**Product:** a GPS camera quadcopter for first-time flyers, sold with its remote.

**Why**
- Families and hobby flyers want steady pictures from the air without learning to fly first. Low price decides most sales.

**In the box**
- Aircraft, remote, two batteries, four spare propellers. 100,000 sets a year.

**Flight**
- 15 minutes on a battery; rated 7.4 V and 36 W in flight.
- Take-off mass up to 320 g.
- At most 380 mm long and wide, with any protection fitted, and 160 mm high.
- Holds its place hands-off, and returns to its take-off point if the signal is lost.
- Control range 250 m in the open.
- The pilot can tell from afar which way it faces.
- If it drifts against a flat wall and pushes with 1 N, the blades stay off the wall.
- Dry weather only.

**Pictures**
- 2K video, live on the user's phone and on a microSD card (15 x 11 mm).
- Horizon level in banks up to 25 degrees.
- In a hover, view from 20 degrees above level to straight down.
- Camera clear of a flat floor after landing, wherever it points.

**Handling**
- Battery changed by hand, without tools, and impossible to plug in the wrong way up.
- Propellers changed at home with a small screwdriver.
- Remote holds phones 55 to 80 mm wide, charges from a Micro-B USB lead and runs 1.5 hours.
- On the shelf, the remote should look like a proper radio transmitter.

**Rules**
- Radio rules for 2.4 and 5 GHz; UN 38.3 for battery transport.

**Cost**
- A cheap product. Where two solutions meet the targets, take the cheaper.

**Maker**
- A consumer-goods firm with board assembly, metalworking, toolmaking, plastics, finishing and packing lines, and suppliers for motors, castings, composites, rubber, optics and machined parts.

## Design

**What the flight time asks for**

1. **Large, slow rotors.** At the 320 g limit each rotor lifts 0.785 N. A 156 mm disc needs 3.2 W of ideal power for that (T^1.5/√(2ρA)); a 65 mm disc needs 7.8 W. I take 156 mm propellers on a 170 mm square. The discs clear each other by 14 mm.

2. **Brushed motors with one gear stage.** Brushless motors would last longer, but need 24 power transistors instead of four. An 8.5 x 20 mm coreless motor is cheap, but cannot turn this propeller directly. Hovering takes an estimated 9.4 mN m at 5,400 rpm, and at 1.12 mN m/A that is 8.4 A from a motor rated 1.9 A. A 10:60 gear pair brings it to about 1.6 A with friction.

3. **Torque and lift in hand.** The rotor has 11 mN m continuously and 16 mN m at its peak, at 7,200 rpm. The peak needs 43,200/8,500 + 2.8 x 0.65 = 6.9 V at the motor. It should lift 1.2 N, 1.8 times a rotor's share of 275 g.

4. **Two 1,500 mAh cells.** In a hover a motor takes 4.85 V x 1.6 A = 7.8 W. Four take 31 W, and electronics, video and servos about 5 W: 36 W. The pack holds 11.1 Wh, and 15 minutes use 9 Wh.

**Keeping small gears in mesh**

5. **One holder for motor and shaft.** The centres are 10.5 mm apart at module 0.3, so a joint between motor and bearings would spoil the mesh. A single glass-filled nylon moulding carries the motor's socket and a tower with two 2 x 5 x 2.5 mm ball bearings. Three crush ribs in the upper shell steady the tower.

6. **Plastic gears, steel shaft.** The peak tooth force is 16 N mm/9 mm = 1.8 N. By Lewis, with a form factor of 0.3, that is about 10 MPa on a 2 mm face, so an acetal pinion and a nylon wheel look strong enough; fatigue, heat and wear must still be worked out. Thrust, with a design load of 1.3 N, passes from the shaft through the wheel's hub into the lower bearing, which carries tens of newtons.

**A body round the battery**

7. **Two X-shaped ABS shells.** Tube arms on a central box would need a joint at both ends of each arm. Two shells with 1.2 mm walls hide the arms' wiring and close with eight screws. Thrust stresses an arm's neck by well under 1 MPa, so it does not set the wall.

8. **Battery in from the tail.** A pack on top would raise the centre of mass and cover the GPS antenna. Inside, the cells' centre is 6.5 mm behind the rotors' middle, and the camera ahead balances it. Squeezing two sprung tongues releases the pack. A 1 mm barb on a tongue 0.95 mm thick and 14.2 mm long strains it 0.7 %. An off-centre rib refuses a pack that is upside down.

9. **Guards and skids.** Each guard's rim stands 5.8 mm outside the blade tips. Two skid frames hold the belly 76 mm up, which leaves room for the camera.

**A level picture**

10. **Turn the camera, not the image.** Levelling a 16:9 picture electronically in a 25 degree bank leaves 36 % of its pixels. Brushless gimbal motors cost more than 2 g servos. Two servos give 30 degrees of roll each way, and pitch from 25 degrees up to straight down. A 6 g camera 10 mm off its axis needs 0.6 mN m; a servo gives 10, and 25 at its peak. Polycarbonate frames hold the servos.

11. **Soft mounts.** Four silicone dampers of about 0.25 N/mm under some 30 g give √(1,000/0.03)/2π = 29 Hz, a third of the rotors' 90 Hz.

**Current, signals and the compass**

12. **Wiring.** Peak current is about 12 A, so the contact board has a 15 A fuse. Each arm has one plug for its motor and one for its lamp, red in front and green behind. Signal leads of different kinds on a board have different pole counts. Loops in the camera and pitch leads cover the gimbal's travel.

13. **Compass low in the left flank.** It is about 30 mm from the nearest motor leads. At 2.8 A, and 2 mm apart where they enter their plug, these make about 1.2 µT there, some 6 % of a horizontal earth field of 20 µT. The field of the 12 A supply must still be added. The GPS module sits under the crown, patch upward.

**The remote**

14. **Phone holder on top.** It folds into a channel and opens 140 degrees, past upright, so that the phone's weight keeps it open. Its jaws open from 52 to 85 mm.

15. **Radio on the board.** A chip antenna at the board's edge does the work. The two folding blades carry no wire and are there for looks.

**Bought parts**

Motors, bearings, servos, cells, connectors, switches, stick units, GPS, compass, camera and Wi-Fi modules, aircraft antennas, status lights, grommets with eyelets, O-rings, warning labels, pins and screws.

**Making 100,000 sets**

- Shells, frames, gears, propellers, keys and cases: injection moulded. The aircraft's shells have draft, and fillets at the roots of most ribs. The sides of the remote's key and USB windows lean 3.5 degrees, because the mould halves shut on each other there.
- Shells, skids and the remote's housing: ABS. Guards and hub caps: polypropylene. Battery housing: flame-retardant PC-ABS.
- Rotor shaft: 420 stainless, knurled, cross-drilled, hardened and ground.
- Dampers and jaw pads: pressed rubber. Cell pad: die-cut foam. Jaw springs: coiled wire.
- Boards: FR4, reflowed.

**Assembly and service**

1. Build four drives on the bench: pinion, bearings and motor, then the geared shaft from below.
2. Fit lamps, lenses and drives to the lower shell, then antenna, compass and battery tunnel.
3. Lower in the contact and main boards together, and plug in the leads.
4. Screw the GPS module into the upper shell, plug it in and close the shells.
5. Hang the camera unit on its dampers; add skids, guards, propellers and caps.
6. Wire each battery's core in the open, slide it into its case, weld the cap on and stick the warning label above its key.
7. Fill the remote's top face down, and put the finished bottom on last.

A propeller comes off after its snap-on cap and one cross screw.

**Check against the brief**

- 15 minutes, 7.4 V, 36 W: time met by calculation, 9 of 11.1 Wh; power without margin. Rotor torque to be tested, and the blades reshaped if it is too high.
- 320 g: met on an estimate of 275 g; to be weighed.
- 380 mm square, 160 mm high: met, 338 and 143 mm.
- Holding place and returning: equipped; to be tested.
- 250 m range: to be tested.
- Facing direction: shown by lamp colours; how far they carry in daylight is to be tested.
- Wall contact: 5.8 mm in hand when level. To push with 1 N the aircraft leans about 20 degrees, and the blades, some 10 mm above the rim, then have only about 2 mm, less the guard's give. That must be worked out, and the rim raised if it takes too much; to be tested.
- Dry weather: met. The pods are vented and unsealed.
- 2K video, live and on card: live video is provided by bought modules, and its link is to be tested. The card's socket isn't in the model yet; it belongs on the video board, behind its window.
- Level horizon: travel met, 30 degrees for 25; the servos' accuracy is to be tested.
- View: met for the lens's axis, 25 degrees up to straight down. Looking up, a wide lens will catch the front guards in the picture's upper corners; the lens must be chosen to avoid this, and tested.
- Camera off the floor: met, but by only about 5 mm at full roll, under the pitch servo. Grass will touch it.
- Battery change and keying: met. Two tongues free the pack; upside down, its socket lies 5 mm off the 3 mm blades.
- Propeller change: met, with one cross-head screw.
- Phones: met, 52 to 85 mm.
- Remote on Micro-B, 1.5 hours: met. 300 mAh at a constant 150 mA lasts 2 hours.
- Transmitter look: met, with dummy aerials.
- Radio rules, UN 38.3: to be tested.
- Cost: not costed; to be priced before release.
- Box contents: all drawn; the buyer must be asked about a charger, which isn't.
- 100,000 a year: tool cavities and cycle times to be worked out.

Open until the buyer answers: brushes wear, and their life must be tested; spare lift shrinks as the battery empties; the gimbal does not steady yaw; a welded battery cannot be repaired.

One hazard remains open: the guards lie below the blades and do not protect fingers. A label above each battery's power key, in view at every start, therefore warns of the open blades and gives the lowest age usual for camera drones, 14 years. The box and the manual must repeat both. The buyer must say whether that is enough for families or the blades need covering. Before release the controller's cut-out for a blocked rotor must be proven on a dummy finger.

design.py (build123d, millimetres) builds the pieces and their assembly, and ends with product, the parts list, where each made piece names the folder of its shop programs. Part 1 of 4:

FILE: design.py
"""GPS camera quadcopter with its remote, a spare battery and four spare propellers. The nose points to +y."""

import functools
import math
import warnings

from build123d import *


warnings.filterwarnings("ignore", ".*nable to clean")

# Airframe. Heights count from the seam between the shells; u runs along an arm, v across it.
SEAM = 102
ROTOR_SQUARE = 170
ARM = ROTOR_SQUARE / math.sqrt(2)
ARM_ANGLES = {"front right": 45, "front left": 135, "rear left": 225, "rear right": 315}
WALL = 1.2
WAIST = 37.5
# The nose is fuller than the flanks and the tail leaner: shifts of the first three sections.
BULGE = {90: (2, 0.6, 0), 270: (-3.6, -3, -1)}
POD_R = 15
POD_FLOOR = -11
# Sections of an arm from the waist to the tip: ridge u, rim u, rim v, height, depth, fullness above, fullness below.
SKIN = [
    (0, WAIST / math.sqrt(2), WAIST / math.sqrt(2), 20, 23, 0.66, 0.76),
    (16, 38, 19.2, 19.5, 22.5, 0.66, 0.74),
    (45, 54, 15.4, 15.8, 18.5, 0.66, 0.68),
    (72, 74, 11.6, 11.5, 13.5, 0.68, 0.66),
    (95, 95, 9.5, 8.2, 11, 0.72, 0.66),
    (109, 109, 12.4, 8, 13, 0.78, 0.68),
    (117, ARM, POD_R, 8, 14.5, 0.82, 0.71),
    (121, ARM + POD_R / math.sqrt(2), POD_R / math.sqrt(2), 8, 14.5, 0.84, 0.71),
    (122, ARM + POD_R, 0, 8, 14.5, 0.84, 0.71),
]
SKIN_DRAFT = 2
KEEL_W, KEEL_REAR, KEEL_FRONT, BELLY = 48, -32, 36, -26
DOME_X, DOME_TOP, DOME_D, DOME_DRAFT, DOME_WALL = -10.9, 23, 12, 2.5, 1.1
DOME_SLOT_W, DOME_SLOTS, DOME_SLOT_FOOT = 1.8, (50, 135, 225, 310), 10
VENT_AT, VENT_ANGLE, VENT_SIZE, VENT_RIM = (-8.5, 9.8), 21, (9, 2.8), (0.8, 0.3)
BADGE_X, BADGE_D = -22, 6
SHELL_SCREWS_U = (64, ARM + BADGE_X)
RIBS_U, RIB_T, WIRE_LANE = (74, 86), 0.9, 4.6
SPIGOT, WELL_D = 0.8, 3.9
ROOT_R, RIB_R = WALL / 2, 0.4  # fillets in the inside corners of the mouldings, and on their thinnest ribs
SHUT_OFF = 3.5  # degrees at which the halves of a mould shut on each other

# Tapping screws: the pilot is 0.8 of the diameter.
SCREW, SMALL_SCREW, HUB_SCREW = 1.7, 1.4, 1.2
PILOT, CLEAR, BOSS = 1.35, 2, 3.5
SMALL_PILOT, SMALL_CLEAR, SMALL_BOSS = 1.1, 1.7, 3.1
PC_PILOT = 1.2  # wider in polycarbonate, which would crack

# Rotor drive, with the rotor's axis at x = 0 and the motor inboard of it.
MODULE, PINION_TEETH, GEAR_TEETH, SHIFT = 0.3, 10, 60, 0.4
DEDENDUM, BACKLASH = 1.4, 0.1  # room for the nylon wheel to swell
MOTOR_X = -MODULE * (PINION_TEETH + GEAR_TEETH) / 2
MOTOR_D, MOTOR_L, MOTOR_SHAFT, MOTOR_Z = 8.5, 20, 1, 1.7  # coreless motor 8520
PINION_Z, PINION_L, PINION_BORE = -3.2, 3.4, MOTOR_SHAFT - 0.05  # on the motor's knurl
GEAR_Z, GEAR_FACE, GEAR_HUB_D = -2.6, 2, 3.8
SHAFT_D, SHAFT_PLAY, SHAFT_Z, SHAFT_L = 2, 0.01, -4, 42  # ground to slide through its bearings, so that nothing is pressed through their balls
KNURL_D, KNURL_L, GEAR_BORE = 2.2, 8.6, 2.11
BEARING_D, BEARING_W, BALL_D, BEARING_Z = 5, 2.5, 0.8, (5.5, 23.5)  # ball bearing MR52
END_FLOAT = 0.2
TOWER_D, TOWER_TOP, TOWER_DRAFT = 6.9, 26, 0.6
TOWER_RIBS, TOWER_RIB_D, TOWER_CRUSH = (0, 120, 240), 0.8, 0.03
HOLDER_Z, HOLDER_T, HOLDER_EARS = 0.5, 1.2, [(-7, 9), (-7, -9)]

# Propeller: radius, leading edge, trailing edge; then radius, pitch angle, thickness.
PROP_R, BLADE_Z, BLADE_EDGE_R = 78, 30.6, 0.25
BLADE_PLAN = [(3, 4.1, -4), (13, 5.7, -6.3), (22, 6.8, -10.8), (31, 7.4, -12.6), (45, 7.6, -10.6), (60, 7.2, -8.2), (PROP_R, 6.3, -5.3)]
BLADE_TWIST = [(2, 25, 1.9), (21, 22, 1.45), (40, 16.5, 1.15), (59, 13.5, 1), (PROP_R + 0.5, 12, 0.9)]
HUB_D, HUB_Z, HUB_TOP = 11, 26.8, 33.6
CAP_D, CAP_TOP = 10.4, 41
CAP_SEAT_D, CAP_SEAT_H, CAP_BORE, CAP_BARB, CAP_BARB_W, CAP_RAMP = 7.8, 1.6, 8.4, 0.15, 3.6, 30
NAIL_NOTCH, NAIL_NOTCH_R, HUB_CORE_D = (3.8, 0.8), 4.4, 7.4
CROSS_SCREW_Z, LUG_W, LUG_Y, LUG_TOP, HUB_PILOT = 36.5, 4.2, (-3.7, 2.4), SHAFT_Z + SHAFT_L + 0.2, 0.95
PROP_ANGLES = {"front right": 12.5, "front left": 29.5, "rear left": 113, "rear right": -44}
SPARE_PROPS_X, SPARE_PROPS_Y = {1: (306, 319), -1: (345, 358)}, -74
SPIN = {"front right": 1, "front left": -1, "rear left": 1, "rear right": -1}

# Guard
GUARD_R, GUARD_Z, GUARD_ROD, GUARD_ARC = 82, 20, 3.6, 43
SPOKE_D, SPOKE_ANGLE, SPOKE_Z, SPOKE_BEND_R = 2.8, 34.5, 10.4, 46
GUARD_SEAT_Z, GUARD_LUG_TOP, GUARD_BAND = 8.4, 12.4, 4
GUARD_SCREW_AT, GUARD_PINS, GUARD_PIN_D = (12, 0), [(4, 8.8), (4, -8.8)], 2

# Lamp
LENS_D, LENS_H, LENS_WALL = 21.5, 13, 1.1
LENS_HOOKS, HOOK_W, HOOK_CATCH, HOOK_BARB = (60, 180, 300), 4, 5.4, 0.45
LAMP_D, LAMP_T, LAMP_Z, LAMP_FIX = 17, 0.8, -14.5, 5.5
LAMP_PADS, LAMP_WINDOW = [(-1, -4.4), (-1, -6.2)], (3.4, 5)  # the window lets the lamp's plug through

# Skid: seen from the front (height over the floor, inner x, outer x), then from the side.
SKID_TOP, SKID_X = 82, 38.8
SKID_FRONT = [(SKID_TOP, 35.6, 42.6), (64, 36.4, 43.2), (45, 39.6, 45), (25, 42.2, 47.4), (0, 45, 50.2)]
SKID_T, SKID_HALF, SKID_TOP_HALF, SKID_SEAT_Z = 3.4, 45.5, 41, SKID_TOP - SEAM
SKID_PEG_Y, SKID_PEG_D, SKID_SCREW_Y, SKID_PAD_T = 39, 2.4, 33, 2.4

# Battery, standing on its nose along z.
PACK_L, PACK_CAP, PACK_CAP_L, PACK_CAP_R, PACK_CAP_WALL = 75, (44, 31), 15, 6, 1.3
PACK_CASE, PACK_STEP, PACK_WALL, PACK_DRAFT = (37, 23.5), 60.5, 1, 0.5
PACK_HEAD, PACK_HEAD_R, PACK_CASE_TOP = (40.7, 27), 4.6, 72.4  # the wider end of the case, which fills the cap
PACK_KEY_X, PACK_KEY_Y = 11, -13.85  # a rib under the case
PACK_FACE_Y, PACK_Z, PACK_PLAY = -45.5, -9, 0.3
PACK_NOSE_Y = PACK_FACE_Y + PACK_L
BAY_PLAY, BAY_RAMP_Y, RAIL_X = 0.1, (4, 14), 7.5
LATCH_W, LATCH_Z, LATCH_ROOT, LATCH_BARB, LATCH_SLIT = 16, 58, 72.2, 1, 0.5
LATCH_T, LATCH_SWING = 0.95, 4.3
LIGHT_PITCH, LIGHT_HOLE = 5.3, 2.1
LIGHT_PLAY = 0.3
GAUGE_LIGHTS, GAUGE_KEY, GAUGE_KEY_D = [(-15 + LIGHT_PITCH * k, -7.5) for k in range(4)], (9.5, -7.5), 7
GAUGE_BOARD, GAUGE_Z, GAUGE_LEDGES = (38, 24.4, 1), 68, [(x, y) for x in (-17.6, 17.6) for y in (-8, 8)]
WARNING_LABEL, WARNING_AT = (34, 13, 0.2), (0, 4.5)  # on the cap's face, above the power key and the lights
CELL, CELL_Z, CELL_PAD, TRAY_T = (30, 9.6, 54), 9, (12, 18, 7), 1.2
CONTACT_PITCH, PACK_SOCKET, BLADE, BLADE_FUNNEL = 4, (14, 5, 7), (0.8, 3, 5.4), 0.6
CONTACT_OFFSET = -2.5
PACK_LEADS, CELL_TABS = [(16, 1.7), (16, -1.7), (-16, 0)], [(7.8, 4), (-7.8, -1.7), (-7.8, 4)]  # plus, minus and the balance tap
SERIES_TAB, SERIES_LANE, SERIES_BEND = (7.8, -6.4), 10.4, 4  # the second cell's plus, and the way of its lead round the pad
SPARE_AT, SPARE_TURN = (-56, -170), -3

# Electrics in the body
TUNNEL_ROOF, TUNNEL_CEILING, TUNNEL_FOOT, TUNNEL_Y = 4.1, 2.85, -12, (-22, 29.8)
TUNNEL_EARS = [(x, y) for x in (-23.4, 23.4) for y in (-17, 19)]
MAIN_BOARD, MAIN_CORNER, MAIN_Z, MAIN_T = 54, 31, 6.6, 1
MAIN_POSTS, GROMMET_HOLE, GROMMET_D, GROMMET_LIP = [(x, y) for x in (-23, 23) for y in (-7.5, 7.5)], 4, 5.6, 1.2
GROMMET_SQUEEZED, EYELET_D, EYELET_FLANGE = 1, 2.5, (4.8, 0.3)
ARM_SOCKET_AT, LAMP_SOCKET_AT = (25.8, 2), (26.2, -6.1)
# Each kind of JST SH lead on a board has its own number of poles, so that no plug fits a socket with other pins.
POLES = {"lamp": 2, "GPS": 4, "compass": 5, "feed": 6, "roll": 3, "pitch": 3, "camera": 4}
# Sockets: width, height, back, mouth, wall. Molex Pico-Lock 2.0 with two poles, JST SH for side entry, JST SH upright.
ARM_SOCKET, PLUG_OUT = (8, 2, -3.4, 4.2, 1), 1.6
LAMP_SOCKET, GPS_SOCKET, COMPASS_SOCKET, SIGNAL_SOCKET = ((POLES[name] + 2, 2.9, -1.7, 2.6, 0.7) for name in ("lamp", "GPS", "compass", "feed"))
GIMBAL_SOCKET, CAMERA_SOCKET = ((POLES[name] + 2, 2.9, 0, 4.25, 0.6) for name in ("roll", "camera"))
SMALL_SWITCH, KEY_SWITCH, SIDE_SWITCH, KEY_TRAVEL = (5.1, 1.5), (6, 5), (4.8, 4), 0.25
GPS_SOCKET_AT, CAMERA_SOCKET_AT, POWER_PADS, RADIO_PAD = (-2, -19.4), (5.4, 23.6), [(-7.4, 21.4), (-2.6, 21.4)], (24.2, 0)
CONTACT_BOARD, CONTACT_Y, CONTACT_PAD_Y = (22, 16, 1), 32, 5.4
GPS_Z, GPS_SCREW_Y = 13, 12.5
COMPASS, COMPASS_AT, COMPASS_SOCKET_AT = (10, 10, 1), (-28, 0, -16), (-23.6, 0)  # in the left flank, about 30 from the nearest pair of motor leads
ANTENNA_D, ANTENNA_L, ANTENNA_AT, ANTENNA_GRIP = 3, 22, (33, -14, -15), 4.5  # both dipoles stand upright
BELLY_HOLE, PLUG_WAY = (16.5, 31.6), (7.6, 3.4)  # lets the feed cable's plug through

# Camera base and gimbal; heights count from the floor.
BASE_W, BASE_Y, BASE_Z, BASE_TOP = 48, (-4, 46), 60.5, 69
DAMPERS, DAMPER_D, DAMPER_NECK, PLATE_T = [(x, y) for x in (-30, 30) for y in (4, 38)], 9, 4, 1.4
DAMPER_WALL, DAMPER_BULB_R, DAMPER_BORE = 0.6, 3, 2.6
PLATE_SCREWS = [(-15, -2), (15, -2), (-15, 24), (15, 24)]
VIDEO_BOARD, VIDEO_Z, VIDEO_SCREWS = (44, 45, 0.8), 63.4, [(-18.5, 2), (18.5, 2), (18.5, 40), (-3, 40)]
STATUS_LIGHTS_X, STATUS_LIGHT_Y = (-19, -11), 41.6
GIMBAL_SOCKETS = {"roll": (0, 1.4), "pitch": (14.5, 15), "camera": (-10, 26)}
FEED_SOCKET_AT, VIDEO_ANTENNA_AT, COAX_NOTCH = (15.5, 22.4), (-11, -6.3, BASE_Z - ANTENNA_L), (1.4, 65.4)
VIDEO_MODULE, VIDEO_MODULE_AT, VIDEO_RADIO_PAD = (16, 20, 2.4), (1, 24), (-4, 16)
POST_SCREWS, POST_PEG, CARD_Y = [(-8.5, 9), (8.5, 9)], (0, 9), 20
GIMBAL_Y, GIMBAL_Z, ROLL_SERVO_Y, PITCH_SERVO_X, CAMERA_TILT = 35, 27, 12, 10.5, 15
PITCH_RANGE = (CAMERA_TILT - 90, CAMERA_TILT + 25)  # from straight down to 25 above the airframe, which flies nose down
SERVO_W, SERVO_X, SERVO_BACK, SERVO_HOLES, SERVO_TIP, SERVO_OUT, SERVO_FLATS = 8.2, (-4.1, 12.3), 11.5, (-6.1, 14.3), 7.4, 3.9, 3  # 2 g micro servo
FRAME_T = 3.2
CAMERA, CAMERA_X, BEZEL_D, LENS_FRONT = (21, 16, 17), -8, 13, 14
CAMERA_SCREWS, SENSOR_X, LENS_BARREL = [(-4.9, 5.4), (-4.9, -5.4)], -2.2, 8
DUCT_W, DUCT_Y, DUCT_TOP = 6.6, (-12, -6), 16

# Remote, lying on the floor with its antennas toward +y. Outline: x, y and corner radius of its right half.
REMOTE_AT, REMOTE_TURN = (194.5, -133.5), -2.5
REMOTE_OUTLINE = [(75, -36, 11), (78.6, 3, 80), (76.5, 36.5, 7), (59, 36.5, 8), (50, 33.5, 8)]
REMOTE_H, REMOTE_SEAM, REMOTE_WALL = 42, 24, 1.6
REMOTE_BOARD_Z, REMOTE_BOARD_T = 20, 1.6
USB_X, USB_WINDOW = -34, (11.2, 7)  # takes the grip of a Micro-B plug
REMOTE_SCREWS = [(x, y) for side in (-1, 1) for x, y in ((side * 62, -25), (side * 31, 24))]
REMOTE_BOARD_SCREWS = [(x, y) for side in (-1, 1) for x, y in ((side * 70, -13), (side * 54, 22), (side * 39, -13), (side * 21, 1))]
STICKS, STICK_PIVOT, STICK_DOME_R, STICK_TOP, KNOB_D, STICK_RING = [(-55.5, 2), (55.5, 2)], 29.5, 16, 66, 12, (12.4, 18.5)
KEYS, KEY_D, KEY_FOOT = [(side * x, y) for side in (-1, 1) for x, y in ((29, 9.5), (29, -10.5), (69.5, 23.5))], 7.6, 33
POWER_KEY = KEYS[1]
KEY_FLANGE, GAUGE_FLANGE = (0.9, 1.1), (0.7, 1)  # width and thickness
KEY_PLAY = 0.35  # over each flange, so that no tolerance holds a switch down
KNOB_H, KNOB_WAIST, KNOB_TEETH = 6.6, 3.4, 16
LEVER_D, LEVER_FLAT = 3.4, 1.2
STICK_LEGS, STICK_LEG_HOLE = [(x, y) for x in (-6.3, 6.3) for y in (-5, 5)], 1.5  # the four soldered legs of a stick's frame
SHOULDER_X, SHOULDER_KEY = 65, (10, 6)
REMOTE_LIGHTS = [(27 + LIGHT_PITCH * k, -21.5) for k in range(4)]
AERIAL_X, AERIAL_HINGE_Y, AERIAL, KNUCKLE_NECK, KNUCKLE_COLLAR, KNUCKLE_W = 42, 40, (13, 71, 5.4), 6, 9, 5.6
AERIAL_ROOT_L, AERIAL_GROOVE_Y = 13, 66.5
AERIAL_FOLD, AERIAL_POSES = (-95, 95), [(0, 0), (25, -16)]
AERIAL_PIN, PIN_RIDGES, HOLDER_PIN, PIN_PLAY = (2, 12), 2.1, (3, 42), 0.12
# O-rings (bore, cord), squeezed between two faces, give the aerials and the phone holder their friction
SWIVEL_RING, FOLD_RING, HOLDER_RING, SQUEEZED = (KNUCKLE_NECK, 1.5), (AERIAL_PIN[0], 1), (HOLDER_PIN[0], 1.5), 0.8
FORK_W = KNUCKLE_W + 0.4
HOLDER_W, HOLDER_HINGE, CHANNEL_FLOOR, HOLDER_L, JAW_L, JAW_TRAVEL = 41.6, (28.5, 38), 28, 57, 7, 33.5
HOLDER_SCREWS, JAW_SCREWS, BRACKET_Y = [(-15.5, -18.5), (15.5, -18.5)], [(-8.5, -42), (8.5, -42)], (-26, -15.5)
REMOTE_CELL, REMOTE_CELL_PADS, BUZZER_AT = (30, 20, 6), [(22, -8), (22, -4)], (13, -19)
HOLDER_TOP, HOLDER_PLATE_T, HOLDER_TAIL, HOLDER_SWING = REMOTE_H - HOLDER_HINGE[1], 1.8, 4.6, 140
CHEEK_X, CHEEK_T = HOLDER_W / 2 - 1.85, 1.7
FOOT_RELIEF = 0.6
HOLDER_LUG_X, HOLDER_RIB_Z, GUIDE_X = (CHEEK_X - 3.6, CHEEK_X - 0.35), -4.6, 13.4
DETENT_Y, DETENT_Z, DETENT_W, DETENT_RISE, DETENT_RAMP = (-1.2, HOLDER_TAIL), (-9.2, -6.2), 12, 1, 30  # the bracket's spring bar and its nose
CAM_TIP, CAM_FLARE = [(1.8, -5.55), (2.3, -5.4), (3, -5.05)], 75  # the plate's cam widens from its tip to both lugs, which brace it
JAW_TOP, JAW_UNDER, JAW_END = HOLDER_TOP - HOLDER_PLATE_T - 0.2, -2.9, -4.3  # the tongue ends clear of the fixed jaw, with room for the gate's vestige
JAW_FACES, JAW_W, JAW_LIP_Z, JAW_TIP = (-3.4, -HOLDER_L - 0.35), 29.2, -9.7, HOLDER_RIB_Z - 10  # the jaws open from 52 to 85, for phones up to 12 thick
JAW_PAD, JAW_HOOK, TROUGH_R, TROUGH_WALL = (28, 9.6, 1), 2.6, 16, 1.2
JAW_SPRING, JAW_SPRINGS_X, JAW_SPRING_Y, JAW_SPRING_Z = (4, 0.45), (-2.9, 2.9), (1.3 - HOLDER_L, JAW_END - 0.9), 0.15


def lean(height, degrees=1):
    return abs(height) * math.tan(math.radians(degrees))


def polar(radius, degrees):
    return radius * math.cos(math.radians(degrees)), radius * math.sin(math.radians(degrees))


def pin(at, d, root, tip, draft=1):
    """A round boss or hole along z, d across at its tip and wider toward its root."""
    plane = Plane((*at, root), x_dir=(*polar(1, 20), 0), z_dir=(0, 0, tip - root))
    if draft:
        return Solid.make_cone(d / 2 + lean(tip - root, draft), d / 2, abs(tip - root), plane)
    return Solid.make_cylinder(d / 2, abs(tip - root), plane)


def hole(at, d, mouth, floor):
    return pin(at, d, mouth, floor, 0)


def pilot(at, d, mouth, floor, draft=0):
    """A screw's pilot hole with its lead-in; a deep one has draft, and is d across halfway down."""
    way = math.copysign(1, floor - mouth)
    return [pin(at, d - lean(floor - mouth, draft), mouth - 0.1 * way, floor, draft), pin(at, d - 0.2, mouth - 0.1 * way, mouth + 0.35 * way, 45)]


def pad(xs, ys, root, tip, r=0, draft=1):
    """A rib, pad or pocket along z: xs by ys at its tip, with corner radius r, and wider toward its root."""
    wires = []
    for z, more in ((root, lean(tip - root, draft)), (tip, 0)):
        face = Face.make_rect(abs(xs[1] - xs[0]) + 2 * more, abs(ys[1] - ys[0]) + 2 * more, Plane((sum(xs) / 2, sum(ys) / 2, z)))
        wires.append((face.fillet_2d(r + more, face.vertices()) if r else face).outer_wire())
    return Solid.make_loft(wires, ruled=True)


def brick(xs, ys, zs):
    return Solid.make_box(*(abs(b - a) for a, b in (xs, ys, zs)), Plane((min(xs), min(ys), min(zs))))


def rod(start, end, d):
    way = Vector(end) - Vector(start)
    return Solid.make_cylinder(d / 2, way.length, Plane(start, z_dir=way))


def prism(profile, xs):
    """A body along x from (y, z) points."""
    return Solid.extrude(Face(Wire.make_polygon([(min(xs), y, z) for y, z in profile])), (abs(xs[1] - xs[0]), 0, 0))


def span(size, middle=0):
    return middle - size / 2, middle + size / 2


def turned(profile, start=20):
    """A body of revolution about z from (radius, z) points."""
    return Solid.revolve(Face(Wire.make_polygon([(*polar(r, start), z) for r, z in profile])), 360, Axis.Z)


def tip_rounded(body, way, radius=ROOT_R):
    """A pocket with a fillet round its floor, which lies up (1) or down (-1)."""
    return body.fillet(radius, body.edges().group_by(Axis.Z)[-1 if way > 0 else 0])


def add_rooted(builder, shapes, radius=ROOT_R, mode=Mode.ADD, rim=None):
    """Ribs or bosses with a fillet round their roots, except in the plane of the rim. Taken from a room, they stay standing in it."""
    add(shapes, mode=mode)
    fillet([edge for edge in builder.edges(Select.NEW) if rim is None or abs(edge.center().Z - rim) > 0.01], radius)


def on_arms(*shapes):
    return [Rot(0, 0, angle) * shape for angle in ARM_ANGLES.values() for shape in shapes]


def on_pods(*shapes):
    return on_arms(*(Pos(ARM, 0, 0) * shape for shape in shapes))


def patches(rows):
    """Cubic patches through rows of four poles. They leave the first and the last row square to its plane."""
    rails = []
    for rail in zip(*rows):
        slopes = [Vector()] * len(rail)
        for end, near in ((0, 1), (-1, -2)):
            across = (rows[end][0] - rows[end][3]).cross(Vector(0, 0, 1)).normalized()
            share = (rail[end] - rows[end][3]).cross(Vector(0, 0, 1)).length / (rows[end][0] - rows[end][3]).cross(Vector(0, 0, 1)).length
            step = (rows[near][0] - rows[end][0]) * (1 if end == 0 else -1)
            slopes[end] = across * math.copysign(step.length * share, step.dot(across))
        for _ in range(20):
            for k in range(1, len(rail) - 1):
                slopes[k] = ((rail[k + 1] - rail[k - 1]) * 3 - slopes[k - 1] - slopes[k + 1]) / 4
        rails.append([(a, a + p / 3, b - q / 3, b) for a, b, p, q in zip(rail, rail[1:], slopes, slopes[1:])])
    return list(zip(*rails))


def skin_rows(bulge, side, inset):
    """Poles of half an arm's sections, from the rim to the ridge, inset from the outer skin."""
    rims = [Vector(u, v) + Vector(1, 1).normalized() * shift for (_, u, v, *_), shift in zip(SKIN, (*bulge, *[0] * len(SKIN)))]
    rows = []
    for k, (ridge, _, _, high, deep, full_high, full_deep) in enumerate(SKIN):
        height, full = (high - inset, full_high) if side > 0 else (deep - inset, full_deep)
        if 0 < k < len(SKIN) - 1:
            outward = ((rims[k + 1] - rims[k]).normalized() + (rims[k] - rims[k - 1]).normalized()).rotate(Axis.Z, 90).normalized()
            column = 3 if side > 0 else 4
            fall = (SKIN[k + 1][column] - SKIN[k - 1][column]) / (SKIN[k + 1][0] - SKIN[k - 1][0])
        else:
            outward, fall = (rims[k] - Vector(ridge, 0)).normalized(), 0
        rim, crest, up = rims[k] - outward * inset, Vector(ridge, 0), Vector(0, 0, side)
        shoulder = rim + (crest - rim).normalized() * lean(full * height, SKIN_DRAFT) + up * full * height
        rows.append([rim, shoulder, crest + (rim - crest) * full + up * (height + fall * full * (rim.X - ridge)), crest + up * height])
    return rows


@functools.cache
def skin(side, inset=0):
    """The X-shaped body above (1) or below (-1) the seam, as a solid."""
    faces = []
    for angle in ARM_ANGLES.values():
        for hand in (1, -1):
            for net in patches(skin_rows(BULGE.get(angle + 45 * hand, ()), side, inset)):
                faces.append(Face.make_bezier_surface([[Vector(p.X, hand * p.Y, p.Z).rotate(Axis.Z, angle) for p in rail] for rail in net]))
    rim = Wire([edge for face in faces for edge in face.edges() if abs(edge.position_at(0.5).Z) < 1e-6])
    return Solid(Shell([*faces, Face(rim)])).fix()


# Airframe


def motor_dome(inset=0):
    foot, top = 4 - inset, DOME_TOP - inset
    dome = pin((DOME_X, 0), DOME_D - 2 * inset + 2 * lean(inset, DOME_DRAFT), foot, top, DOME_DRAFT)
    return dome if inset else dome.fillet(1, [dome.edges().sort_by(Axis.Z)[-1]])


def dome_slots():
    slot = pad((DOME_D / 2 - DOME_WALL - 0.3, DOME_D), span(DOME_SLOT_W), DOME_TOP + 1, DOME_SLOT_FOOT)
    return [Pos(DOME_X, 0) * Rot(0, 0, angle) * slot for angle in DOME_SLOTS]


def tower_hole():
    """Three crush ribs in the hole hold the bearing tower, so that the drive cannot rock on its two screws"""
    grip = TOWER_D / 2 + lean(TOWER_TOP - SKIN[-1][3] + WALL / 2, TOWER_DRAFT) - TOWER_CRUSH
    return hole((0, 0), TOWER_D + 0.8, 12, 3) - [hole(polar(grip + TOWER_RIB_D / 2, angle), TOWER_RIB_D, 13, 2) for angle in TOWER_RIBS]


def pod_vents(size, root, tip, outward=0):
    vent = pad(span(size[0]), span(size[1]), root, tip, 0.6)
    return [Pos(VENT_AT[0], side * (VENT_AT[1] + outward)) * Rot(0, 0, side * VENT_ANGLE) * vent for side in (1, -1)]


def battery_opening(reach=-60):
    """The opening in the tail, drafted from the seam both ways."""
    half, top, bottom = PACK_CAP[0] / 2 + PACK_PLAY, PACK_Z + PACK_CAP[1] / 2 + PACK_PLAY, PACK_Z - PACK_CAP[1] / 2 - PACK_PLAY
    front = PACK_FACE_Y + PACK_CAP_L + 2 * PACK_PLAY
    with BuildSketch(Plane.XZ.offset(-front)) as opening:
        right = [(half, bottom), (half + 0.3, 0), (half, top)]
        Polygon(*right, *((-x, z) for x, z in right[::-1]), align=None)
        fillet([v for v in opening.vertices() if abs(v.Y) > 1], PACK_CAP_R)
    return Solid.extrude(opening.sketch.face(), (0, reach - front, 0))


def bay(y):
    """Half the width and half the height of the battery's bay at y. It follows the draft of the case, and so centres the nose on the blades."""
    less = lean(y - PACK_NOSE_Y + PACK_STEP, PACK_DRAFT) - BAY_PLAY
    return PACK_CASE[0] / 2 - less, PACK_CASE[1] / 2 - less


def keel(inset=0):
    """The flat belly round the battery."""
    rear = PACK_FACE_Y + PACK_CAP_L + 2 * PACK_PLAY - 0.4 if inset else KEEL_REAR
    body = pad(span(KEEL_W - 2 * inset), (rear, KEEL_FRONT - inset), -3 + inset, BELLY + inset)
    body = body.fillet(6 - inset, [e for e in body.edges() if e.center().Y > 0 and BELLY + 3 < e.center().Z < -5])
    return body.fillet(3.5 - inset, [e for e in body.edges().group_by(Axis.Z)[0] if e.center().Y > rear + 1])


def pod_floor(inset):
    """What is cut from under a pod: level beneath the lamp, and falling away along the arm."""
    level = POD_FLOOR + inset
    with BuildSketch(Plane.XZ.offset(-20)) as below:
        Polygon((20, level), (-17, level), (-27, level - 3), (-27, -20), (20, -20), align=None)
    return Solid.extrude(below.sketch.face(), (0, -40, 0))


@functools.cache
def hull(inset=0):
    """The body below the seam, with flat pod floors and the keel."""
    with BuildPart() as body:
        add(skin(-1, inset))
        add(on_pods(pod_floor(inset)), mode=Mode.SUBTRACT)
        add(keel(inset))
    return body.part


def screw_wells():
    return [pin((u, 0), WELL_D, BELLY, -SPIGOT - 1.4, 0.5) for u in SHELL_SCREWS_U]


def skid_places(y):
    return [(side * SKID_X, end * y) for side in (1, -1) for end in (1, -1)]


def lamp_posts():
    return pin((-LAMP_FIX, 0), BOSS, POD_FLOOR + 0.3, LAMP_Z), pin((LAMP_FIX, 0), 3, POD_FLOOR + 0.3, LAMP_Z)


def make_upper_shell():
    guard_posts = [(GUARD_SCREW_AT, 4.4), *((at, 4.2) for at in GUARD_PINS)]
    with BuildPart() as shell:
        add(skin(1))
        add(on_pods(motor_dome(), *(pin(at, d, 3, GUARD_SEAT_Z, 2) for at, d in guard_posts)))
        # A fine rim frames each vent.
        with BuildPart():
            add(on_pods(*pod_vents([size + 2 * VENT_RIM[0] for size in VENT_SIZE], 1, 10)))
            add(skin(1, -VENT_RIM[1]), mode=Mode.INTERSECT)
        with BuildPart(mode=Mode.SUBTRACT) as room:
            add(skin(1, WALL))
            add(on_pods(tip_rounded(motor_dome(DOME_WALL), 1, RIB_R)))
            # Bosses for the guards and the GPS module, ribs, a finger that keeps the contact board down, and the catch of the battery's upper barb
            add_rooted(room, on_pods(*(pin(at, d - 0.4, 9, 2.4) for at, d in guard_posts)), RIB_R, Mode.SUBTRACT)
            add_rooted(room, [pin((0, side * GPS_SCREW_Y), BOSS, 21, GPS_Z + 1) for side in (1, -1)], mode=Mode.SUBTRACT)
            add_rooted(room, on_arms(*(pad(span(RIB_T, u), (-20, 20), 14, 4, draft=0.5) for u in RIBS_U)), mode=Mode.SUBTRACT, rim=4)
            add_rooted(room, on_arms(*(pin((u, 0), BOSS, SKIN[0][3], -SPIGOT, 0.7) for u in SHELL_SCREWS_U)), mode=Mode.SUBTRACT, rim=0)
            add(pad(span(1.1, CONTACT_BOARD[0] / 2 - 1.5), span(3, CONTACT_Y + 0.2), 16, PACK_Z + CONTACT_BOARD[1] / 2 + 0.05, draft=0.6), mode=Mode.SUBTRACT)
            add([pad(span(RIB_T, k * (LATCH_W / 2 - 1.5)), (-36, PACK_NOSE_Y - LATCH_Z - 0.2), 16, PACK_Z + PACK_CAP[1] / 2 + PACK_PLAY, draft=0.6) for k in (-1, 0, 1)], mode=Mode.SUBTRACT)
        # Screw bosses, whose ends centre the shells on each other
        roofs = (12.7, 7.5)
        add(on_arms(*(pin((u, 0), BOSS, 0, -SPIGOT, 0.7) for u in SHELL_SCREWS_U)))
        add(on_arms(*(cut for u, roof in zip(SHELL_SCREWS_U, roofs) for cut in pilot((u, 0), PILOT, -SPIGOT, roof - 1.2, 0.7))), mode=Mode.SUBTRACT)
        add([cut for side in (1, -1) for cut in pilot((0, side * GPS_SCREW_Y), SMALL_PILOT, GPS_Z + 1, GPS_Z + 5)], mode=Mode.SUBTRACT)
        # A raised ring on each arm frames its propeller's letter.
        add(on_pods(pin((BADGE_X, 0), BADGE_D, 7.3, 8.45) - pin((BADGE_X, 0), BADGE_D - 1.8, 9, 7)))
        add(on_pods(tower_hole(), *dome_slots(), *pod_vents(VENT_SIZE, 10, 1)), mode=Mode.SUBTRACT)
        add(on_pods(*pilot(GUARD_SCREW_AT, PILOT, GUARD_SEAT_Z, 2), *(cut for at in GUARD_PINS for cut in pilot(at, GUARD_PIN_D + 0.1, GUARD_SEAT_Z, 2))), mode=Mode.SUBTRACT)
        add(battery_opening(), mode=Mode.SUBTRACT)
    return shell.part


def hook_windows():
    return [Rot(0, 0, angle) * brick((LENS_D / 2 - 2, LENS_D / 2 + 0.1), span(HOOK_W + 0.4), (POD_FLOOR - 1, POD_FLOOR + HOOK_CATCH + 0.5)) for angle in LENS_HOOKS]


def rim_notches():
    """The lower edges of the pods' vents."""
    return pod_vents((8, 5), 0.1, -1.4, 3.6)


def plug_way(root, tip, more=0):
    return pad(span(PLUG_WAY[0] + more, BELLY_HOLE[0]), span(PLUG_WAY[1] + more, BELLY_HOLE[1]), root, tip, 0.6)


def rail(x):
    """A rail under the battery: a ramp at the tail, then the slope of the bay."""
    rear, knee, front = -23.5, -16, PACK_NOSE_Y - 1.5
    slope = [(rear, BELLY), (rear, BELLY + WALL + 0.8), *((y, PACK_Z - bay(y)[1]) for y in (knee, front + 1)), (front + 1, BELLY)]
    return pad(span(1.1, x), (rear - 1, front), BELLY, PACK_Z - bay(front)[1] + 0.1) & prism(slope, span(3, x))


def make_lower_shell():
    boss_top = PACK_Z - PACK_CASE[1] / 2 - 0.45
    compass_x, _, compass_z = COMPASS_AT
    board_w, board_h, board_t = CONTACT_BOARD
    grommet_z = MAIN_Z - GROMMET_SQUEEZED - EYELET_FLANGE[1]
    side_ribs = [pad((x, math.copysign(40, x)), span(RIB_T, y), BELLY, 0, draft=0.5) for x, y in MAIN_POSTS]
    arm_ribs = [pad(span(RIB_T, u), (-20, 20), -20, 0, draft=0.5) for u in RIBS_U]
    tip_rib = pad((ARM + 11, ARM + 16), span(RIB_T), -12, 0, draft=0.5)
    board_posts = [pin(at, BOSS + 0.1, BELLY, 0, 0.6) for at in MAIN_POSTS]
    holder_posts = on_pods(*(pin(at, BOSS + 0.2, BELLY, 0, 0.6) for at in HOLDER_EARS))
    with BuildPart() as shell:
        add(hull())
        add([pad(span(6, x), span(11.6, y), SKID_SEAT_Z + 6, SKID_SEAT_Z, 2.9, 3) for x, y in skid_places((SKID_PEG_Y + SKID_SCREW_Y) / 2)])
        with BuildPart(mode=Mode.SUBTRACT) as room:
            add(hull(WALL))
            wells = on_arms(*(pin((u, 0), WELL_D + 2, BELLY, 0, 0.5) for u in SHELL_SCREWS_U))
            add_rooted(room, [*board_posts, *on_arms(*arm_ribs), *holder_posts, *wells], mode=Mode.SUBTRACT, rim=0)
            add_rooted(room, [*side_ribs, *on_arms(tip_rib), *(rail(side * RAIL_X) for side in (1, -1))], RIB_R, Mode.SUBTRACT, rim=0)
            add(on_pods(*(Rot(0, 0, angle) * pad((LENS_D / 2 - 0.3, LENS_D / 2 + (1.5 if angle == 180 else 5)), span(HOOK_W + 0.2), POD_FLOOR, POD_FLOOR + HOOK_CATCH - 0.05) for angle in LENS_HOOKS)), mode=Mode.SUBTRACT)
            add_rooted(room, [*(pin(at, BOSS, BELLY, boss_top) for at in PLATE_SCREWS), *(pin(at, BOSS + 0.3, BELLY, TUNNEL_FOOT) for at in TUNNEL_EARS)], mode=Mode.SUBTRACT)
            # The posts of the contact board stop the battery's nose, before its socket meets the header
            add_rooted(room, [pad(span(2.6, side * board_w / 2), (PACK_NOSE_Y + 0.15, 40), BELLY, PACK_Z + 2, draft=0.5) for side in (1, -1)], RIB_R, Mode.SUBTRACT, PACK_Z + 2)
            add_rooted(room, [pin(at, d, BELLY, SKID_SEAT_Z + 7) for y, d in ((SKID_PEG_Y, 4.4), (SKID_SCREW_Y, BOSS)) for at in skid_places(y)], mode=Mode.SUBTRACT)
            add_rooted(room, pin(ANTENNA_AT[:2], ANTENNA_D + 2, BELLY, ANTENNA_AT[2] + ANTENNA_GRIP), mode=Mode.SUBTRACT)
            add([pad(span(3, compass_x), span(2.2, side * COMPASS[0] / 2), BELLY, compass_z + 6, draft=0.6) for side in (1, -1)], mode=Mode.SUBTRACT)
        # Lugs on the ribs keep the two rims in line
        with BuildPart():
            add([brick((math.copysign(33.6, x), math.copysign(40, x)), span(RIB_T, y), (0, 1.8)) for x, y in MAIN_POSTS])
            add(on_arms(*(brick(span(RIB_T, u), (side * (WIRE_LANE + 2), side * 20), (0, 1.8)) for u in RIBS_U for side in (1, -1)), brick((ARM + 11, ARM + 16), span(RIB_T), (0, 1.8))))
            add(skin(1, WALL + 0.2), mode=Mode.INTERSECT)
        add([*(pin(at, BOSS - 0.2, 0, grommet_z, 0.7) for at in MAIN_POSTS), *on_pods(*(pin(at, BOSS, 0, HOLDER_Z + 0.6) for at in HOLDER_EARS))])
        add(on_pods(*lamp_posts(), pin((LAMP_FIX, 0), 1.5, LAMP_Z, LAMP_Z - 1.2)))
        add(on_arms(*screw_wells(), *(cut for u in SHELL_SCREWS_U for cut in (hole((u, 0), CLEAR, 1, -3), pin((u, 0), BOSS + 0.15, 0.1, -SPIGOT, 10)))), mode=Mode.SUBTRACT)
        add(on_arms(*(pad(span(3, u), span(2.4, side * WIRE_LANE), 1, -3.5, draft=2) for u in RIBS_U for side in (1, -1))), mode=Mode.SUBTRACT)
        add(on_pods(*hook_windows(), *rim_notches(), pad(span(LAMP_WINDOW[0], LAMP_PADS[0][0]), span(LAMP_WINDOW[1], (LAMP_PADS[0][1] + LAMP_PADS[1][1]) / 2), POD_FLOOR + 2, POD_FLOOR - 1, 0.6, 0)), mode=Mode.SUBTRACT)
        add(on_pods(*pilot((-LAMP_FIX, 0), PILOT, LAMP_Z, POD_FLOOR + 2), *(cut for at in HOLDER_EARS for cut in pilot(at, PILOT, HOLDER_Z + 0.6, -5, 0.7))), mode=Mode.SUBTRACT)
        holes = [*((at, PILOT, grommet_z, -2, 0.7) for at in MAIN_POSTS), *((at, PILOT, TUNNEL_FOOT, TUNNEL_FOOT - 5.5, 0.7) for at in TUNNEL_EARS), *((at, PILOT, BELLY, boss_top + 0.3) for at in PLATE_SCREWS)]
        holes += [(at, d, SKID_SEAT_Z, SKID_SEAT_Z + 8) for y, d in ((SKID_PEG_Y, SKID_PEG_D + 0.1), (SKID_SCREW_Y, PILOT)) for at in skid_places(y)]
        add([cut for sizes in holes for cut in pilot(*sizes)], mode=Mode.SUBTRACT)
        # Slots for the contact board and the compass, the antenna's socket, the cable's hole and the window of the lower barb
        add(pad(span(board_w + 0.1), (CONTACT_Y - 0.02, CONTACT_Y + board_t + 0.04), 0, PACK_Z - board_h / 2, draft=0.6), mode=Mode.SUBTRACT)
        add(pad(span(COMPASS[2] + 0.06, compass_x), span(COMPASS[0] + 0.1), compass_z + 7, compass_z, draft=0.6), mode=Mode.SUBTRACT)
        add(pilot(ANTENNA_AT[:2], ANTENNA_D + 0.1, ANTENNA_AT[2] + ANTENNA_GRIP, ANTENNA_AT[2], 0.6), mode=Mode.SUBTRACT)
        add(plug_way(BELLY + 4, BELLY - 1), mode=Mode.SUBTRACT)
        add(brick(span(LATCH_W + 1), span(4.6, PACK_NOSE_Y - LATCH_Z + 2.1), (BELLY - 1, BELLY + WALL + 0.5)), mode=Mode.SUBTRACT)
        add(battery_opening(), mode=Mode.SUBTRACT)
    return shell.part


def u_notch(d, depth, ys):
    """A notch with a round floor at the origin, open toward +z."""
    with BuildSketch(Plane.XZ.offset(-ys[0])) as notch:
        Circle(d / 2)
        Polygon((-d / 2, 0), (d / 2, 0), (d / 2 + lean(depth, 2), depth), (-d / 2 - lean(depth, 2), depth), align=None)
    return Solid.extrude(notch.sketch.face(), (0, ys[1] - ys[0], 0))


def tunnel_channel(more=0):
    """The room between the tunnel's walls: a flared mouth, then a ramp to the width of the bay."""
    half, (rear, front), (start, knee) = PACK_CASE[0] / 2 + 0.2, TUNNEL_Y, BAY_RAMP_Y
    right = [(half + 0.8, rear - 2), (half, rear + 2), (half, start), (bay(knee)[0], knee), (bay(front + 2)[0], front + 2)]
    levels = [(TUNNEL_FOOT - 0.1, more + lean(TUNNEL_CEILING - TUNNEL_FOOT, 0.6)), (TUNNEL_CEILING + more, more)]
    return Solid.make_loft([Wire.make_polygon([(side * (x + out), y, z) for side in (1, -1) for x, y in right[::side]]) for z, out in levels], ruled=True)


def tunnel_ends():
    """The room between the tunnel's ends. They lean, because the mould parts along them."""
    return pad(span(2 * PACK_CASE[0]), TUNNEL_Y, TUNNEL_FOOT - 1, TUNNEL_ROOF, draft=SHUT_OFF)


def make_tunnel():
    """Roof and side walls of the battery's bay. A battery that is held upside down meets the roof's rear edge with its rib"""
    front, (start, knee) = TUNNEL_Y[1], BAY_RAMP_Y
    with BuildPart() as tunnel:
        add(pad(span(PACK_CASE[0] + 2.4), span(PACK_L), TUNNEL_FOOT, TUNNEL_ROOF, draft=0.6) & tunnel_ends())
        add_rooted(tunnel, [pad(sorted((x * 0.83, x * 1.11)), span(5.4, y), TUNNEL_FOOT, TUNNEL_FOOT + 1.4) for x, y in TUNNEL_EARS], rim=TUNNEL_FOOT)
        channel = tunnel_channel()
        add(channel.fillet(ROOT_R, [edge for edge in channel.edges().group_by(Axis.Z)[-1] if abs(edge.center().X) > 1]), mode=Mode.SUBTRACT)
        # Two ramps under the roof hold the nose down on the rails
        ramp = [(start, TUNNEL_CEILING), *((y, PACK_Z + bay(y)[1]) for y in (knee, front)), (front, TUNNEL_CEILING + 0.2), (start, TUNNEL_CEILING + 0.2)]
        add([prism(ramp, span(RIB_T, side * 14.4)) for side in (1, -1)])
        # Four windows, and a notch through which the contact board's blades come down
        with BuildSketch(Plane.XY.offset(TUNNEL_ROOF)):
            with Locations((0, 1)), GridLocations(16, 20, 2, 2):
                RectangleRounded(11, 15, 3)
            with Locations((0, front)):
                RectangleRounded(PACK_SOCKET[0] + 2, 2 * (BLADE[2] + 0.6), 2)
        extrude(amount=-2, mode=Mode.SUBTRACT)
        add([hole(at, CLEAR, TUNNEL_FOOT - 1, TUNNEL_FOOT + 2) for at in TUNNEL_EARS], mode=Mode.SUBTRACT)
    return tunnel.part


def skid_face(column):
    """The skid's inner (1) or outer (2) face seen from the front, run on past both ends."""
    points = [(row[column], 0, row[0]) for row in SKID_FRONT]
    curve = Edge.make_spline(points, [(0, 0, -1), (0.1, 0, -1)])
    return [Edge.make_line((points[0][0], 0, SKID_TOP + 30), points[0]), curve, Edge.make_line(points[-1], (points[-1][0] + 3, 0, -30))]


def skid_slab(inner, outer):
    face = Face(Wire([*inner, *outer, Edge.make_line(inner[0] @ 0, outer[0] @ 0), Edge.make_line(inner[-1] @ 1, outer[-1] @ 1)]))
    return Solid.extrude(Pos(0, -90, 0) * face, (0, 180, 0))


def skid_side(x):
    """The skid's outline seen from the side, which thins outward for draft."""
    more, knee = math.copysign(lean(SKID_FRONT[-1][1] - x), SKID_FRONT[-1][1] - x), 45
    outer = [(SKID_SCREW_Y - 3 - more, SKID_TOP + 2), (SKID_TOP_HALF + more, SKID_TOP + 2), (SKID_HALF + more, knee), (SKID_HALF + more, -more)]
    inner = [(SKID_HALF - SKID_T - more, SKID_T + more), (SKID_HALF - SKID_T - more, knee), (SKID_TOP_HALF - SKID_T - more, SKID_TOP - SKID_PAD_T - more + lean(SKID_FRONT[-1][1] - SKID_X))]
    inner.append((outer[0][0], inner[-1][1]))
    with BuildSketch(Plane.YZ.offset(x)) as side:
        Polygon(*outer, *((-y, z) for y, z in outer[::-1]), *((-y, z) for y, z in inner[::-1]), *inner, align=None)
        for (y, z), radius in ((outer[3], 9 + more), (inner[0], 9 - SKID_T - more), (outer[2], 120), (inner[1], 120), (inner[2], 0.8)):
            fillet([side.vertices().sort_by_distance((end * y, z, 0))[0] for end in (1, -1)], radius)
    return side.sketch.face().outer_wire()


def make_skid():
    top = SKID_TOP
    with BuildPart() as skid:
        add(Solid.make_loft([skid_side(33), skid_side(53)], ruled=True))
        add(skid_slab(skid_face(1), skid_face(2)), mode=Mode.INTERSECT)
        add(brick((0, 60), (-60, 60), (top, top + 5)), mode=Mode.SUBTRACT)
        outer = max((face for face in skid.faces() if face.normal_at().X > 0.9), key=lambda face: face.area)
        chamfer([e for e in outer.edges() if e.center().Z < top - 4], 0.6)
        add([turned([(0, top), (SKID_PEG_D / 2, top), (SKID_PEG_D / 2, top + 3.6), (SKID_PEG_D / 2 - 0.4, top + 4), (0, top + 4)]).moved(Pos(SKID_X, end * SKID_PEG_Y)) for end in (1, -1)])
        add([hole((SKID_X, end * SKID_SCREW_Y), CLEAR, top + 1, top - 4) for end in (1, -1)], mode=Mode.SUBTRACT)
    return skid.part

def spoke_path(root, angle):
    """Level from its lug, then bending up to the rim."""
    start, end = Vector(*root, SPOKE_Z), Vector(*polar(GUARD_R, angle), GUARD_Z)
    way = Vector(end.X - start.X, end.Y - start.Y).normalized()
    along = start.X * way.X + start.Y * way.Y
    bend = start + way * (math.sqrt(along**2 + SPOKE_BEND_R**2 - root[0] ** 2 - root[1] ** 2) - along)
    return Wire([Edge.make_line(start, bend), Edge.make_tangent_arc(bend, way, end)])


def round_bar(path, d):
    section = Face(Wire.make_circle(d / 2, Plane(path @ 0, x_dir=(0, 0, 1), z_dir=path % 0)))
    return Solid.sweep(section, path)


def make_guard():
    roots = [(GUARD_SCREW_AT, 0), (GUARD_PINS[0], SPOKE_ANGLE), (GUARD_PINS[1], -SPOKE_ANGLE)]
    with BuildPart() as guard:
        with BuildLine(Plane.XY.offset(GUARD_Z)) as rim:
            arc = CenterArc((0, 0), GUARD_R, -GUARD_ARC, 2 * GUARD_ARC)
            JernArc(arc @ 1, arc % 1, 7, 40)
            JernArc(arc @ 0, -(arc % 0), 7, -40)
        add(round_bar(rim.wire(), GUARD_ROD))
        fillet(guard.faces().filter_by(GeomType.PLANE).edges(), 1.4)
        add([round_bar(spoke_path(root, angle), SPOKE_D) for root, angle in roots])
        with BuildSketch(Plane.XY.offset(GUARD_SEAT_Z)):
            with BuildLine():
                band = ThreePointArc(GUARD_PINS[0], GUARD_SCREW_AT, GUARD_PINS[1])
            SlotArc(band, GUARD_BAND, mode=Mode.ADD)
        extrude(amount=SPOKE_Z - GUARD_SEAT_Z + 0.5)
        add([Pos(*root) * turned([(0, GUARD_SEAT_Z), (2.2, GUARD_SEAT_Z), (2.25, SPOKE_Z), (2.2, GUARD_LUG_TOP - 0.4), (1.8, GUARD_LUG_TOP), (0, GUARD_LUG_TOP)], 180) for root, _ in roots])
        add([Pos(*at) * turned([(0, GUARD_SEAT_Z), (0, 4.4), (0.6, 4.4), (GUARD_PIN_D / 2 - 0.04, 4.9), (GUARD_PIN_D / 2, GUARD_SEAT_Z)]) for at in GUARD_PINS])
        add([pin(at, 1.6, GUARD_LUG_TOP, GUARD_LUG_TOP - 1.6, 2) for at in GUARD_PINS], mode=Mode.SUBTRACT)
        add(hole(GUARD_SCREW_AT, CLEAR, GUARD_SEAT_Z - 1, GUARD_LUG_TOP + 1), mode=Mode.SUBTRACT)
    return guard.part


def make_lens():
    r = LENS_D / 2
    with BuildPart() as lens:
        add(pin((0, 0), LENS_D - 2 * lean(LENS_H, 2), 0, -LENS_H, 2))
        fillet(lens.edges().sort_by(Axis.Z)[0], 2.4)
        offset(amount=-LENS_WALL, openings=lens.faces().sort_by(Axis.Z)[-1])
        # Three hooks catch in the pod's floor, and ramps under their barbs let the lens be pulled off
        with BuildPart():
            add(turned([(r - 1.05, 0), (r, 0), (r - 0.02, HOOK_CATCH - 0.1), (r + 0.1 + HOOK_BARB, HOOK_CATCH + HOOK_BARB), (r + 0.08 + HOOK_BARB, HOOK_CATCH + 0.7), (r - 0.3, HOOK_CATCH + 1.8), (r - 0.98, HOOK_CATCH + 1.8)]))
            add([Rot(0, 0, angle) * pad((5, 13), span(HOOK_W - 0.2), 0, 8) for angle in LENS_HOOKS], mode=Mode.INTERSECT)
    return lens.part


# Rotor drive


def tooth_outline(teeth, shift, thinner=0):
    """Involute teeth of 20 degrees, with the middle of a tooth on +x."""
    pitch, pressure = MODULE * teeth / 2, math.radians(20)
    base, tip, root = pitch * math.cos(pressure), pitch + MODULE * (1 + shift), pitch - MODULE * (DEDENDUM - shift)
    involute = lambda a: math.tan(a) - a
    thick = (MODULE * (math.pi / 2 + 2 * shift * math.tan(pressure)) - thinner) / (2 * pitch) + involute(pressure)
    foot = max(base, root)
    flank = [(r, math.degrees(thick - involute(math.acos(base / r)))) for r in (foot, (foot + tip) / 2, tip)]
    edges = []
    for k in range(teeth):
        middle, after = 360 * k / teeth, 360 * (k + 1) / teeth
        up, down = ([polar(r, middle + way * a) for r, a in flank] for way in (-1, 1))
        edges += [Edge.make_three_point_arc(*up), Edge.make_line(up[2], down[2]), Edge.make_three_point_arc(*down[::-1])]
        gap = [down[0], *([polar(root, middle + flank[0][1]), polar(root, after - flank[0][1])] if root < base else []), polar(foot, after - flank[0][1])]
        edges += [Edge.make_line(a, b) for a, b in zip(gap, gap[1:])]
    return Face(Wire(edges))


def make_pinion():
    with BuildPart() as pinion:
        extrude(tooth_outline(PINION_TEETH, SHIFT), PINION_L, dir=(0, 0, 1))
        add(turned([(0, -1), (PINION_BORE / 2, -1), (PINION_BORE / 2, PINION_L - 0.15), (PINION_BORE / 2 + 0.15, PINION_L), (0, PINION_L)]), mode=Mode.SUBTRACT)
    return pinion.part


def make_main_gear():
    top, hub_top = GEAR_Z + GEAR_FACE, BEARING_Z[0] - END_FLOAT / 2
    with BuildPart() as gear:
        extrude(Pos(0, 0, GEAR_Z) * tooth_outline(GEAR_TEETH, -SHIFT, BACKLASH), GEAR_FACE, dir=(0, 0, 1))
        add([pin((0, 0), 14.6, top, top - 0.5, 10), pin((0, 0), 14.6, GEAR_Z, GEAR_Z + 0.5, 10)], mode=Mode.SUBTRACT)
        add([pin((0, 0), GEAR_HUB_D - 0.1, GEAR_Z + 1, hub_top, 0.6), pin((0, 0), GEAR_HUB_D, GEAR_Z + 1, SHAFT_Z + 0.3)])
        with Locations((0, 0, top)), PolarLocations(4.7, 5):
            Hole(1.5)
        add(pilot((0, 0), GEAR_BORE, SHAFT_Z + 0.3, hub_top + 1), mode=Mode.SUBTRACT)
    return gear.part


def make_rotor_shaft():
    with BuildPart() as shaft:
        Cylinder((SHAFT_D - SHAFT_PLAY) / 2, SHAFT_L, align=(Align.CENTER, Align.CENTER, Align.MIN))
        Cylinder(KNURL_D / 2, KNURL_L, align=(Align.CENTER, Align.CENTER, Align.MIN))
        chamfer([shaft.edges().filter_by(GeomType.CIRCLE).sort_by(Axis.Z)[end] for end in (0, -1)], 0.2)
        add(rod((0, -2, CROSS_SCREW_Z - SHAFT_Z), (0, 2, CROSS_SCREW_Z - SHAFT_Z), HUB_SCREW + 0.05), mode=Mode.SUBTRACT)
    return shaft.part


def make_motor_holder():
    """Motor socket and bearing tower in one, so that the gears keep their distance"""
    top, socket_top, seat = HOLDER_Z + HOLDER_T, 6.2, BEARING_D / 2 - 0.02
    low, high = BEARING_Z[0] + BEARING_W, BEARING_Z[1]
    with BuildPart() as holder:
        with BuildSketch(Plane.XY.offset(HOLDER_Z)):
            Polygon((1.5, 3), (HOLDER_EARS[0][0] + 2, HOLDER_EARS[0][1]), (HOLDER_EARS[0][0] - 2, HOLDER_EARS[0][1]), (MOTOR_X - 2, 3), (MOTOR_X - 2, -3), (HOLDER_EARS[1][0] - 2, HOLDER_EARS[1][1]), (HOLDER_EARS[1][0] + 2, HOLDER_EARS[1][1]), (1.5, -3), align=None)
        extrude(amount=HOLDER_T)
        add([pin((0, 0), TOWER_D, HOLDER_Z, TOWER_TOP, TOWER_DRAFT), pin((MOTOR_X, 0), MOTOR_D + 1.9, HOLDER_Z, socket_top), pad((MOTOR_X + 4.5, -3), span(1), top, socket_top - 0.4)])
        add([pin(at, 5.3, HOLDER_Z, top + 0.6) for at in HOLDER_EARS])
        # Seats of two MR52 bearings, each shut in between its shoulder and a hub
        add(turned([(0, 0), (seat + 0.4, 0), (seat + 0.4, HOLDER_Z), (seat + 0.12, HOLDER_Z + 0.3), (seat + 0.08, BEARING_Z[0] - 0.4), (seat, BEARING_Z[0]), (seat, low), (2.2, low), (2.06, high), (seat, high), (seat, TOWER_TOP - 0.25), (seat + 0.2, TOWER_TOP), (0, TOWER_TOP)]), mode=Mode.SUBTRACT)
        # The motor's socket is slit, and springs open on the can; the dome above keeps the motor down.
        can = MOTOR_D / 2 - 0.04
        add(Pos(MOTOR_X, 0) * turned([(0, 0), (2.3, 0), (2.3, MOTOR_Z), (can, MOTOR_Z), (can, MOTOR_Z + 2.8), (can + 0.07, socket_top - 0.3), (can + 0.32, socket_top), (0, socket_top)]), mode=Mode.SUBTRACT)
        add(pad((MOTOR_X - 7, MOTOR_X - 3), span(2.4), socket_top + 1, MOTOR_Z + 0.3, draft=2), mode=Mode.SUBTRACT)
        add([cut for at in HOLDER_EARS for cut in (hole(at, CLEAR, 0, 4), pin(at, BOSS + 0.1, HOLDER_Z - 0.1, HOLDER_Z + 0.6, 10))], mode=Mode.SUBTRACT)
    return holder.part


def make_motor_can():
    with BuildPart() as can:
        add(turned([(0.52, 0), (MOTOR_D / 2 - 0.3, 0), (MOTOR_D / 2, 0.3), (MOTOR_D / 2, MOTOR_L), (0, MOTOR_L), (0, 17), (0.52, 17), (0.52, 15.1), (3.8, 15.1), (3.8, 1.9), (0.52, 1.9)]))
        add(brick((-MOTOR_D / 2 - 0.9, -4), span(2), (MOTOR_L - 1.2, MOTOR_L)))
    return can.part


def make_motor_rotor():
    with BuildPart() as rotor:
        add(turned([(0, PINION_Z - MOTOR_Z - 0.2), (MOTOR_SHAFT / 2, PINION_Z - MOTOR_Z - 0.2), (MOTOR_SHAFT / 2, 2), (3.5, 2), (3.5, 15), (MOTOR_SHAFT / 2, 15), (MOTOR_SHAFT / 2, 16.9), (0, 16.9)]))
    return rotor.part


def ball_row(more=0):
    return Pos(0, 0, BEARING_W / 2) * Solid.make_torus((BEARING_D + SHAFT_D) / 4, BALL_D / 2 + more)


def make_bearing_outer():
    """With its two shields and its balls."""
    r, top = BEARING_D / 2, BEARING_W
    with BuildPart() as ring:
        add(turned([(2.12, 0), (r - 0.1, 0), (r, 0.1), (r, top - 0.1), (r - 0.1, top), (2.12, top), (2.12, top - 0.2), (1.55, top - 0.2), (1.55, 0.2), (2.12, 0.2)]))
        add(ball_row())
    return ring.part


def make_bearing_inner():
    with BuildPart() as ring:
        add(turned([(SHAFT_D / 2, 0), (1.5, 0), (1.5, BEARING_W), (SHAFT_D / 2, BEARING_W)]))
        add(ball_row(0.01), mode=Mode.SUBTRACT)
    return ring.part


def blade_section(x, pitch, thick, below=None):
    """A cambered section, wider than the blade; with below, the room from its middle line down to that height."""
    slope, chord = math.tan(math.radians(pitch)), (8.5, 3, -2.5, -8, -13.5)
    camber, girth = (-0.55, 0.15, 0.2, -0.2, -0.9), (0.62, 1, 0.95, 0.75, 0.55)
    line = lambda side: [(x, y, BLADE_Z + y * slope + c + side * max(thick * g, 0.72) / 2) for y, c, g in zip(chord, camber, girth)]
    top = line(0 if below else 1)
    bottom = [(x, y, below) for y in chord] if below else line(-1)
    under = Edge.make_line(bottom[-1], bottom[0]) if below else Edge.make_spline(bottom[::-1], parameters=range(5))
    return Wire([Edge.make_spline(top, parameters=range(5)), Edge.make_line(top[-1], bottom[-1]), under, Edge.make_line(bottom[0], top[0])])


def blade_outline():
    with BuildSketch() as plan:
        with BuildLine():
            lead = Spline([(r, y) for r, y, _ in BLADE_PLAN])
            trail = Spline([(r, y) for r, _, y in BLADE_PLAN])
            Line(lead @ 0, trail @ 0)
            Line(lead @ 1, trail @ 1)
        make_face()
        fillet(plan.vertices().group_by(Axis.X)[-1], 3.5)
    return plan.sketch.face()


@functools.cache
def blade():
    wing = (Solid.make_loft([blade_section(*row) for row in BLADE_TWIST]) & Solid.extrude(blade_outline(), (0, 0, 45))).solid()
    return wing.fillet(BLADE_EDGE_R, [edge for edge in wing.edges() if edge.center().X > 4 and edge.length > 1.5])
